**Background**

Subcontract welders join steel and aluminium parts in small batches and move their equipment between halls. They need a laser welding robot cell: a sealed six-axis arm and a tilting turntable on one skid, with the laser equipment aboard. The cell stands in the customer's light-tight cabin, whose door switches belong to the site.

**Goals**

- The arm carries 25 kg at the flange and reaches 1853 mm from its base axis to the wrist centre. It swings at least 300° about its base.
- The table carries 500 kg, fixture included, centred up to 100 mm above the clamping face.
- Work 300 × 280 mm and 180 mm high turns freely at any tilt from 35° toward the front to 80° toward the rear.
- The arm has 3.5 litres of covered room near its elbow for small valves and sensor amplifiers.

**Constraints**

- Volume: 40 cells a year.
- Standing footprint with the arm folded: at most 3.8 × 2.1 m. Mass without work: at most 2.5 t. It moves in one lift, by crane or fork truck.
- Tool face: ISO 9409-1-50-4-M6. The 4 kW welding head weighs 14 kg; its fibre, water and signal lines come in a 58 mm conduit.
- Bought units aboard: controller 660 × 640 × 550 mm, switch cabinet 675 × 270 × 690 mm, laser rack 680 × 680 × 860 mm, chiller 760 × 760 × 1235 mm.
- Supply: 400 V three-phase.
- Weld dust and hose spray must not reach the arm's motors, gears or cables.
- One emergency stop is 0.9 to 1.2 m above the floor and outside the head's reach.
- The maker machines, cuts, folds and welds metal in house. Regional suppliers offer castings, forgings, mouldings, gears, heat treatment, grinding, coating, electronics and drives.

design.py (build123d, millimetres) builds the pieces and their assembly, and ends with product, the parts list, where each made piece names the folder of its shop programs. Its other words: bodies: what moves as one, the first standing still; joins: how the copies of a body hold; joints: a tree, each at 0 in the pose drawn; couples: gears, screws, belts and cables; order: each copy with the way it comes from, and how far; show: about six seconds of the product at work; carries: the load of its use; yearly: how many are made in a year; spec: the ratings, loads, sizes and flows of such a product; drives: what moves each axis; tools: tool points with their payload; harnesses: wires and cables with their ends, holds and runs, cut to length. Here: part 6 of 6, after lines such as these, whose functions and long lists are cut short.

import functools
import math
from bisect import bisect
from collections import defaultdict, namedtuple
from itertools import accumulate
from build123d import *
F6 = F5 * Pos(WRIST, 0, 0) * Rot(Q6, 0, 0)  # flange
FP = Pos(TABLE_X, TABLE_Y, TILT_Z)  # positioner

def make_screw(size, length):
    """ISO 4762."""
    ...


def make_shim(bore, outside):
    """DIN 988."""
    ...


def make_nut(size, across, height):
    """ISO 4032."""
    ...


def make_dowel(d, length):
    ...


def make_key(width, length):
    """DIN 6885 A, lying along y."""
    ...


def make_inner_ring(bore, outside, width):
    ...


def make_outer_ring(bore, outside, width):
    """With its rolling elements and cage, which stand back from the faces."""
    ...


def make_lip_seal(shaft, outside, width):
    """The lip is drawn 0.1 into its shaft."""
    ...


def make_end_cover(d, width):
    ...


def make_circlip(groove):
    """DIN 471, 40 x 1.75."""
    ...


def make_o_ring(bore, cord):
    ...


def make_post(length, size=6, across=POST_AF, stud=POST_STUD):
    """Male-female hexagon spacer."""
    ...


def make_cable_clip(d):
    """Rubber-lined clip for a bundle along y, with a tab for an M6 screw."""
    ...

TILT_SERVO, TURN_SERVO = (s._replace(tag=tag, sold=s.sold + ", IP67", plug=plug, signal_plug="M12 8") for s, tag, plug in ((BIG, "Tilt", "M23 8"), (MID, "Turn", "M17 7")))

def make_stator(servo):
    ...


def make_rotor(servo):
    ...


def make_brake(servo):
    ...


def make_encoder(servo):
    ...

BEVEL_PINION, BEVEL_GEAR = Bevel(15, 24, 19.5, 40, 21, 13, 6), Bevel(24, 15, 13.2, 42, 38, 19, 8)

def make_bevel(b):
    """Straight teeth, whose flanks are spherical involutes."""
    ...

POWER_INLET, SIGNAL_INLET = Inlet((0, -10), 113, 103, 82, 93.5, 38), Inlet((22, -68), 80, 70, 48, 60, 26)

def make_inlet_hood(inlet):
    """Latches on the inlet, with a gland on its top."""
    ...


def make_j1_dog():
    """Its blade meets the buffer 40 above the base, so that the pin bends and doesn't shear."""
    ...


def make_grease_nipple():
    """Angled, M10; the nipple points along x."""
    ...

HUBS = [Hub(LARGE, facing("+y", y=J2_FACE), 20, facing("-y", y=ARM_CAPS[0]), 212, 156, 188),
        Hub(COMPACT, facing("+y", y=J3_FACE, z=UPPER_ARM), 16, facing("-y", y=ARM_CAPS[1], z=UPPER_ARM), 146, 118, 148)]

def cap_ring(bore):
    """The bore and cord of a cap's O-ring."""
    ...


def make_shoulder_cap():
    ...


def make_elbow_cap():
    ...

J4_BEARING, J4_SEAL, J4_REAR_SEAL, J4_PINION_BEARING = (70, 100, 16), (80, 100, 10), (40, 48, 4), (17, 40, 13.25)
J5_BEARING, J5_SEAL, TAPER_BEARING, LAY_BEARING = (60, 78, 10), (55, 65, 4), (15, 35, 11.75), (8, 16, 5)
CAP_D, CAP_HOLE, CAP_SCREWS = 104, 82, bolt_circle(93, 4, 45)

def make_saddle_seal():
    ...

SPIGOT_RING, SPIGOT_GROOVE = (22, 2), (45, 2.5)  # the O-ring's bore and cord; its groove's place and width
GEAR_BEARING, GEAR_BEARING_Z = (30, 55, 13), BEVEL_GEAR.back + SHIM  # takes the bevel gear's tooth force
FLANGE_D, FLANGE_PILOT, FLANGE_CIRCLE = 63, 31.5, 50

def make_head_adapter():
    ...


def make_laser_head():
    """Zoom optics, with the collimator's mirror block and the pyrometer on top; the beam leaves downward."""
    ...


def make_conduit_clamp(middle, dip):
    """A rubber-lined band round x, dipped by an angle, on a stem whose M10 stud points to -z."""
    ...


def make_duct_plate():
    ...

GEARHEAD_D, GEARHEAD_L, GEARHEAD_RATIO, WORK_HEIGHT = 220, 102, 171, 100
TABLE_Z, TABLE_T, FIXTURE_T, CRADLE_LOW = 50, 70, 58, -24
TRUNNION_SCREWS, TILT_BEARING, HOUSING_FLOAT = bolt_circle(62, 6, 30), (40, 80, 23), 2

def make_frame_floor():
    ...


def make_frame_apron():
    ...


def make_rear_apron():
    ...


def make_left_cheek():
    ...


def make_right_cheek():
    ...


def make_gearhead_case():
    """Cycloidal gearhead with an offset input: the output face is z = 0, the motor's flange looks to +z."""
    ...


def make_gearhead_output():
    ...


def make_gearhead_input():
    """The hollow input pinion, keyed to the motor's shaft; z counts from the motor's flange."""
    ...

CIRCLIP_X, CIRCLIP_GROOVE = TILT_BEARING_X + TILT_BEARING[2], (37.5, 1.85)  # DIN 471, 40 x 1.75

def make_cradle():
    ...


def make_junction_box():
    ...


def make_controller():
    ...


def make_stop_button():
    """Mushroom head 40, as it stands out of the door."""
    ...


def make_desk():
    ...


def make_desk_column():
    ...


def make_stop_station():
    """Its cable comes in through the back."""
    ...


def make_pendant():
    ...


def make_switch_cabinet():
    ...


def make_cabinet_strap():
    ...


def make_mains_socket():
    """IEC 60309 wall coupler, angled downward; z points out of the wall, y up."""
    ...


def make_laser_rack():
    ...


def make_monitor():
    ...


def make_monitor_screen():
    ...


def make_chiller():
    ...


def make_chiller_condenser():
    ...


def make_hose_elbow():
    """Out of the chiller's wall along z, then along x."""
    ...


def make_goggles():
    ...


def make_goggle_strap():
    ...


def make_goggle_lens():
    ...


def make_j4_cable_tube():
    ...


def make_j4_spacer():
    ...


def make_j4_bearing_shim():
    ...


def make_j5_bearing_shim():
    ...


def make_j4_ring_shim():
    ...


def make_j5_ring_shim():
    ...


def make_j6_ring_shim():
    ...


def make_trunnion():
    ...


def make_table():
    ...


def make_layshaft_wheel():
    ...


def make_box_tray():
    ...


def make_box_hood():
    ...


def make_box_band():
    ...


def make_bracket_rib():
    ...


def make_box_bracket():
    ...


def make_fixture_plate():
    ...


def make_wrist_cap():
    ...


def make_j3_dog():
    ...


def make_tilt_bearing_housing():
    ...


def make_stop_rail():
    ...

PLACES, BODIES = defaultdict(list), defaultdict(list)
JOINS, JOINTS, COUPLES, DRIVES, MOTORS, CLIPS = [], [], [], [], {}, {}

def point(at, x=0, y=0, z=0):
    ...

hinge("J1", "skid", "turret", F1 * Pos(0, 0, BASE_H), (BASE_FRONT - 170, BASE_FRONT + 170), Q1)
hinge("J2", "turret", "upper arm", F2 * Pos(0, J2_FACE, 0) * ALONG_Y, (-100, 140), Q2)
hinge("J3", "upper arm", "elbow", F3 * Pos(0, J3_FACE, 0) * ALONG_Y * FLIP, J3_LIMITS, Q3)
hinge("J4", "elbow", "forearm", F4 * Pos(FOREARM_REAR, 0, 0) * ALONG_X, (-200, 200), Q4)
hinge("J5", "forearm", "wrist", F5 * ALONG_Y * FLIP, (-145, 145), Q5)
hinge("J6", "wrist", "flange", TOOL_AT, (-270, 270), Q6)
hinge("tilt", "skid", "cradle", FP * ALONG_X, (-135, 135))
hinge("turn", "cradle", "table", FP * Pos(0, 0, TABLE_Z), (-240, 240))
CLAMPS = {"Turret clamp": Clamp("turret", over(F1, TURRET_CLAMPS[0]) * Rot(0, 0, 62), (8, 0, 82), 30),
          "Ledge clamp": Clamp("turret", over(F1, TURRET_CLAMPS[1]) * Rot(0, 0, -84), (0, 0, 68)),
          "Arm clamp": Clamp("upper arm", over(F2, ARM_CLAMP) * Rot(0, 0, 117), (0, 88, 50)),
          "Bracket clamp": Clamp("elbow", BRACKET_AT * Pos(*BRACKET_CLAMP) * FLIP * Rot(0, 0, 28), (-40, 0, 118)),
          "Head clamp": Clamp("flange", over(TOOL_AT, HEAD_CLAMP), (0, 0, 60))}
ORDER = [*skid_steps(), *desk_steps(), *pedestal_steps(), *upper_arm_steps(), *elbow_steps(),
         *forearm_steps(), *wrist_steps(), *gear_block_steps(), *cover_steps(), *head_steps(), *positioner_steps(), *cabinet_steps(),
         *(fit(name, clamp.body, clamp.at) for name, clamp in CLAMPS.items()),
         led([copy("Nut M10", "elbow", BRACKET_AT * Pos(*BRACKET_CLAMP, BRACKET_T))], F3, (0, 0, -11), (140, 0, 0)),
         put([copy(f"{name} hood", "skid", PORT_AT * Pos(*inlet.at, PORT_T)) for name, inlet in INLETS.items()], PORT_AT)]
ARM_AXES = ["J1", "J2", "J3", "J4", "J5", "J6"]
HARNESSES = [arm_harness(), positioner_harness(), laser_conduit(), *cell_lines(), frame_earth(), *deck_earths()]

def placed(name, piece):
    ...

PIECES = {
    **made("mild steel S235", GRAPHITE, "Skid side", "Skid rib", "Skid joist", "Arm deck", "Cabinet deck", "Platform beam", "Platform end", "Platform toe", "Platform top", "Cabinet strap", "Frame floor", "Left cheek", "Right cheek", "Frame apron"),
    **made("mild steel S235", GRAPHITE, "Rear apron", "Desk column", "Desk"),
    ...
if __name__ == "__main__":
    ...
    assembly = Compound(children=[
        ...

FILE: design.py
        *placed("Screw M4x16", make_screw(4, 16)),  # Screw M4x16
        *placed("Wrist cap O-ring", make_o_ring(*cap_ring(CAP_HOLE))),  # Wrist cap O-ring
        *placed("Wrist cap", make_wrist_cap()),  # Wrist cap
        *placed("Shoulder cap O-ring", make_o_ring(*cap_ring(HUBS[0].opening))),  # Shoulder cap O-ring
        *placed("Shoulder cap", make_shoulder_cap()),  # Shoulder cap
        *placed("Elbow cap O-ring", make_o_ring(*cap_ring(HUBS[1].opening))),  # Elbow cap O-ring
        *placed("Elbow cap", make_elbow_cap()),  # Elbow cap
        *placed("Box tray", make_box_tray()),  # Box tray
        *placed("Post 115", make_post(115)),  # Post 115
        *placed("Box hood", make_box_hood()),  # Box hood
        *placed("Box bracket", make_box_bracket()),  # Box bracket
        *placed("Dowel 6x12", make_dowel(6, 12)),  # Dowel 6x12
        *placed("Head adapter", make_head_adapter()),  # Head adapter
        *placed("Laser head", make_laser_head()),  # Laser head
        *placed("Frame floor", make_frame_floor()),  # Frame floor
        *placed("Left cheek", make_left_cheek()),  # Left cheek
        *placed("Right cheek", make_right_cheek()),  # Right cheek
        *placed("Frame apron", make_frame_apron()),  # Frame apron
        *placed("Rear apron", make_rear_apron()),  # Rear apron
        *placed("Gearhead case", make_gearhead_case()),  # Gearhead case
        *placed("Gearhead output", make_gearhead_output()),  # Gearhead output
        *placed("Gearhead input", make_gearhead_input()),  # Gearhead input
        *placed("Tilt motor stator", make_stator(TILT_SERVO)),  # Tilt motor stator
        *placed("Tilt motor rotor", make_rotor(TILT_SERVO)),  # Tilt motor rotor
        *placed("Tilt motor brake", make_brake(TILT_SERVO)),  # Tilt motor brake
        *placed("Tilt motor encoder", make_encoder(TILT_SERVO)),  # Tilt motor encoder
        *placed("Turn motor stator", make_stator(TURN_SERVO)),  # Turn motor stator
        *placed("Turn motor rotor", make_rotor(TURN_SERVO)),  # Turn motor rotor
        *placed("Turn motor brake", make_brake(TURN_SERVO)),  # Turn motor brake
        *placed("Turn motor encoder", make_encoder(TURN_SERVO)),  # Turn motor encoder
        *placed("Cradle", make_cradle()),  # Cradle
        *placed("Screw M12x30", make_screw(12, 30)),  # Screw M12x30
        *placed("Junction box", make_junction_box()),  # Junction box
        *placed("Screw M10x30", make_screw(10, 30)),  # Screw M10x30
        *placed("Trunnion", make_trunnion()),  # Trunnion
        *placed("Tilt bearing housing", make_tilt_bearing_housing()),  # Tilt bearing housing
        *placed("Circlip 40", make_circlip(CIRCLIP_GROOVE[0])),  # Circlip 40
        *placed("Cable clip 8", make_cable_clip(8)),  # Cable clip 8
        *placed("Table", make_table()),  # Table
        *placed("Fixture plate", make_fixture_plate()),  # Fixture plate
        *placed("Screw M12x55", make_screw(12, 55)),  # Screw M12x55
        *placed("Stop rail", make_stop_rail()),  # Stop rail
        *placed("Mains socket", make_mains_socket()),  # Mains socket
        *placed("Controller", make_controller()),  # Controller
        *placed("Stop button", make_stop_button()),  # Stop button
        *placed("Desk column", make_desk_column()),  # Desk column
        *placed("Desk", make_desk()),  # Desk
        *placed("Stop station", make_stop_station()),  # Stop station
        *placed("Station button", make_stop_button()),  # Station button
        *placed("Pendant", make_pendant()),  # Pendant
        *placed("Pendant button", make_stop_button()),  # Pendant button
        *placed("Switch cabinet", make_switch_cabinet()),  # Switch cabinet
        *placed("Laser rack", make_laser_rack()),  # Laser rack
        *placed("Monitor", make_monitor()),  # Monitor
        *placed("Monitor screen", make_monitor_screen()),  # Monitor screen
        *placed("Chiller", make_chiller()),  # Chiller
        *placed("Chiller condenser", make_chiller_condenser()),  # Chiller condenser
        *placed("Hose elbow", make_hose_elbow()),  # Hose elbow
        *placed("Goggles", make_goggles()),  # Goggles
        *placed("Goggle strap", make_goggle_strap()),  # Goggle strap
        *placed("Goggle lens", make_goggle_lens()),  # Goggle lens
        *placed("J4 cable tube", make_j4_cable_tube()),  # J4 cable tube
        *placed("J4 bearing shim", make_j4_bearing_shim()),  # J4 bearing shim
        *placed("J4 ring shim", make_j4_ring_shim()),  # J4 ring shim
        *placed("Bearing 17x40x13.25 outer ring", make_outer_ring(*J4_PINION_BEARING)),  # Bearing 17x40x13.25 outer ring
        *placed("Bearing 17x40x13.25 inner ring", make_inner_ring(*J4_PINION_BEARING)),  # Bearing 17x40x13.25 inner ring
        *placed("Key 6x20", make_key(6, 20)),  # Key 6x20
        *placed("J4 spacer", make_j4_spacer()),  # J4 spacer
        *placed("End cover 40x7", make_end_cover(40, 7)),  # End cover 40x7
        *placed("Screw M6x30", make_screw(6, 30)),  # Screw M6x30
        *placed("End cover 16x4", make_end_cover(16, 4)),  # End cover 16x4
        *placed("Lip seal 55x65x4", make_lip_seal(55, 65, 4)),  # Lip seal 55x65x4
        *placed("Bearing 60x78x10 outer ring", make_outer_ring(*J5_BEARING)),  # Bearing 60x78x10 outer ring
        *placed("Bearing 60x78x10 inner ring", make_inner_ring(*J5_BEARING)),  # Bearing 60x78x10 inner ring
        *placed("Bearing 15x35x11.75 outer ring", make_outer_ring(*TAPER_BEARING)),  # Bearing 15x35x11.75 outer ring
        *placed("Bearing 15x35x11.75 inner ring", make_inner_ring(*TAPER_BEARING)),  # Bearing 15x35x11.75 inner ring
        *placed("Shim 15x21", make_shim(15, 21)),  # Shim 15x21
        *placed("Bevel pinion", make_bevel(BEVEL_PINION)),  # Bevel pinion
        *placed("J5 bearing shim", make_j5_bearing_shim()),  # J5 bearing shim
        *placed("Bearing 30x55x13 outer ring", make_outer_ring(*GEAR_BEARING)),  # Bearing 30x55x13 outer ring
        *placed("Bearing 30x55x13 inner ring", make_inner_ring(*GEAR_BEARING)),  # Bearing 30x55x13 inner ring
        *placed("Shim 30x42", make_shim(30, 42)),  # Shim 30x42
        *placed("Bevel gear", make_bevel(BEVEL_GEAR)),  # Bevel gear
        *placed("Screw M4x35", make_screw(4, 35)),  # Screw M4x35
        *placed("Key 5x16", make_key(5, 16)),  # Key 5x16
        *placed("Shim 25x35", make_shim(25, 35)),  # Shim 25x35
        *placed("Key 3x10", make_key(3, 10)),  # Key 3x10
        *placed("Layshaft wheel", make_layshaft_wheel()),  # Layshaft wheel
        *placed("Screw M5x25", make_screw(5, 25)),  # Screw M5x25
        *placed("Spigot O-ring", make_o_ring(*SPIGOT_RING)),  # Spigot O-ring
        *placed("Saddle seal", make_saddle_seal()),  # Saddle seal
        *placed("Dowel 6x16", make_dowel(6, 16)),  # Dowel 6x16
        *placed("J5 ring shim", make_j5_ring_shim()),  # J5 ring shim
        *placed("Screw M5x60", make_screw(5, 60)),  # Screw M5x60
        *placed("J6 ring shim", make_j6_ring_shim()),  # J6 ring shim
        *placed("End cover 25x4", make_end_cover(25, 4)),  # End cover 25x4
        *placed("Screw M4x55", make_screw(4, 55)),  # Screw M4x55
        *placed("Dowel 12x80", make_dowel(12, 80)),  # Dowel 12x80
        *placed("Duct plate", make_duct_plate()),  # Duct plate
        *placed("Grease nipple", make_grease_nipple()),  # Grease nipple
        *placed("J1 dog", make_j1_dog()),  # J1 dog
        *placed("Screw M10x12", make_screw(10, 12)),  # Screw M10x12
        *placed("J3 dog", make_j3_dog()),  # J3 dog
        *placed("Screw M12x50", make_screw(12, 50)),  # Screw M12x50
        *placed("Bracket rib", make_bracket_rib()),  # Bracket rib
        *placed("Box band", make_box_band()),  # Box band
        *placed("Screw M12x70", make_screw(12, 70)),  # Screw M12x70
        *placed("Screw M8x8", make_screw(8, 8)),  # Screw M8x8
        *placed("Bearing 40x80x23 outer ring", make_outer_ring(*TILT_BEARING)),  # Bearing 40x80x23 outer ring
        *placed("Bearing 40x80x23 inner ring", make_inner_ring(*TILT_BEARING)),  # Bearing 40x80x23 inner ring
        *placed("Dowel 10x24", make_dowel(10, 24)),  # Dowel 10x24
        *placed("Cabinet strap", make_cabinet_strap()),  # Cabinet strap
        *placed("Screw M8x16", make_screw(8, 16)),  # Screw M8x16
        *placed("Turret clamp", make_conduit_clamp(*CLAMPS["Turret clamp"][2:])),  # Turret clamp
        *placed("Ledge clamp", make_conduit_clamp(*CLAMPS["Ledge clamp"][2:])),  # Ledge clamp
        *placed("Arm clamp", make_conduit_clamp(*CLAMPS["Arm clamp"][2:])),  # Arm clamp
        *placed("Bracket clamp", make_conduit_clamp(*CLAMPS["Bracket clamp"][2:])),  # Bracket clamp
        *placed("Head clamp", make_conduit_clamp(*CLAMPS["Head clamp"][2:])),  # Head clamp
        *placed("Nut M10", make_nut(10, 16, 8.4)),  # Nut M10
        *placed("Inlet hood", make_inlet_hood(POWER_INLET)),  # Inlet hood
        *placed("Signal inlet hood", make_inlet_hood(SIGNAL_INLET)),  # Signal inlet hood
    ])


def move(seconds, arm=(0,) * 6, tilt=0, turn=0, **more):
    return {"move": {**dict(zip(ARM_AXES, arm)), "tilt": tilt, "turn": turn}, "seconds": seconds, **more}


SEAM = [(-10.1, 33.6, 34.9, -8.6, 7.7, 6.2), (-14.3, 28.2, 25.3, -8.9, 12.6, 3.2), (-19, 23.5, 17.6, -10.5, 17.4, 1.3)]
ROUND_SEAM = (1.6, 10, -23.3, 19, 20.6, -76.9)
PARKED = (45, -20, 10, 61, -47, -51)

product = {
    "name": "Laser welding cell with a six-axis robot",
    "yearly": 40,
    "pieces": PIECES,
    "bodies": dict(BODIES),
    "joins": JOINS,
    "joints": JOINTS,
    "couples": COUPLES,
    "drives": DRIVES,
    "tools": [{"on": "Flange-1", "at": point(F6), "payload_kg": 25}, {"on": "Fixture plate-1", "at": point(FP, z=TABLE_Z + TABLE_T + FIXTURE_T + WORK_HEIGHT), "payload_kg": 500}],
    "harnesses": HARNESSES,
    "order": ORDER,
    "show": [move(0.7, SEAM[0]), *(move(0.5, pose, steady=True) for pose in SEAM[1:]), move(0.6, ROUND_SEAM, 45), move(1.6, ROUND_SEAM, 45, 240, steady=True), move(1.4, PARKED), move(0.9)],
    "carries": [{"on": ["Fixture plate-1"], "newtons": 4900}],
    # The arm weighs 210 kg; skid, positioner, head and cabinets are an estimate of 1870 kg.
    "spec": {"grams": 2080000, "volts": 400, "mates": [["Flange-1", f"PCD {FLANGE_CIRCLE}"]]},
}
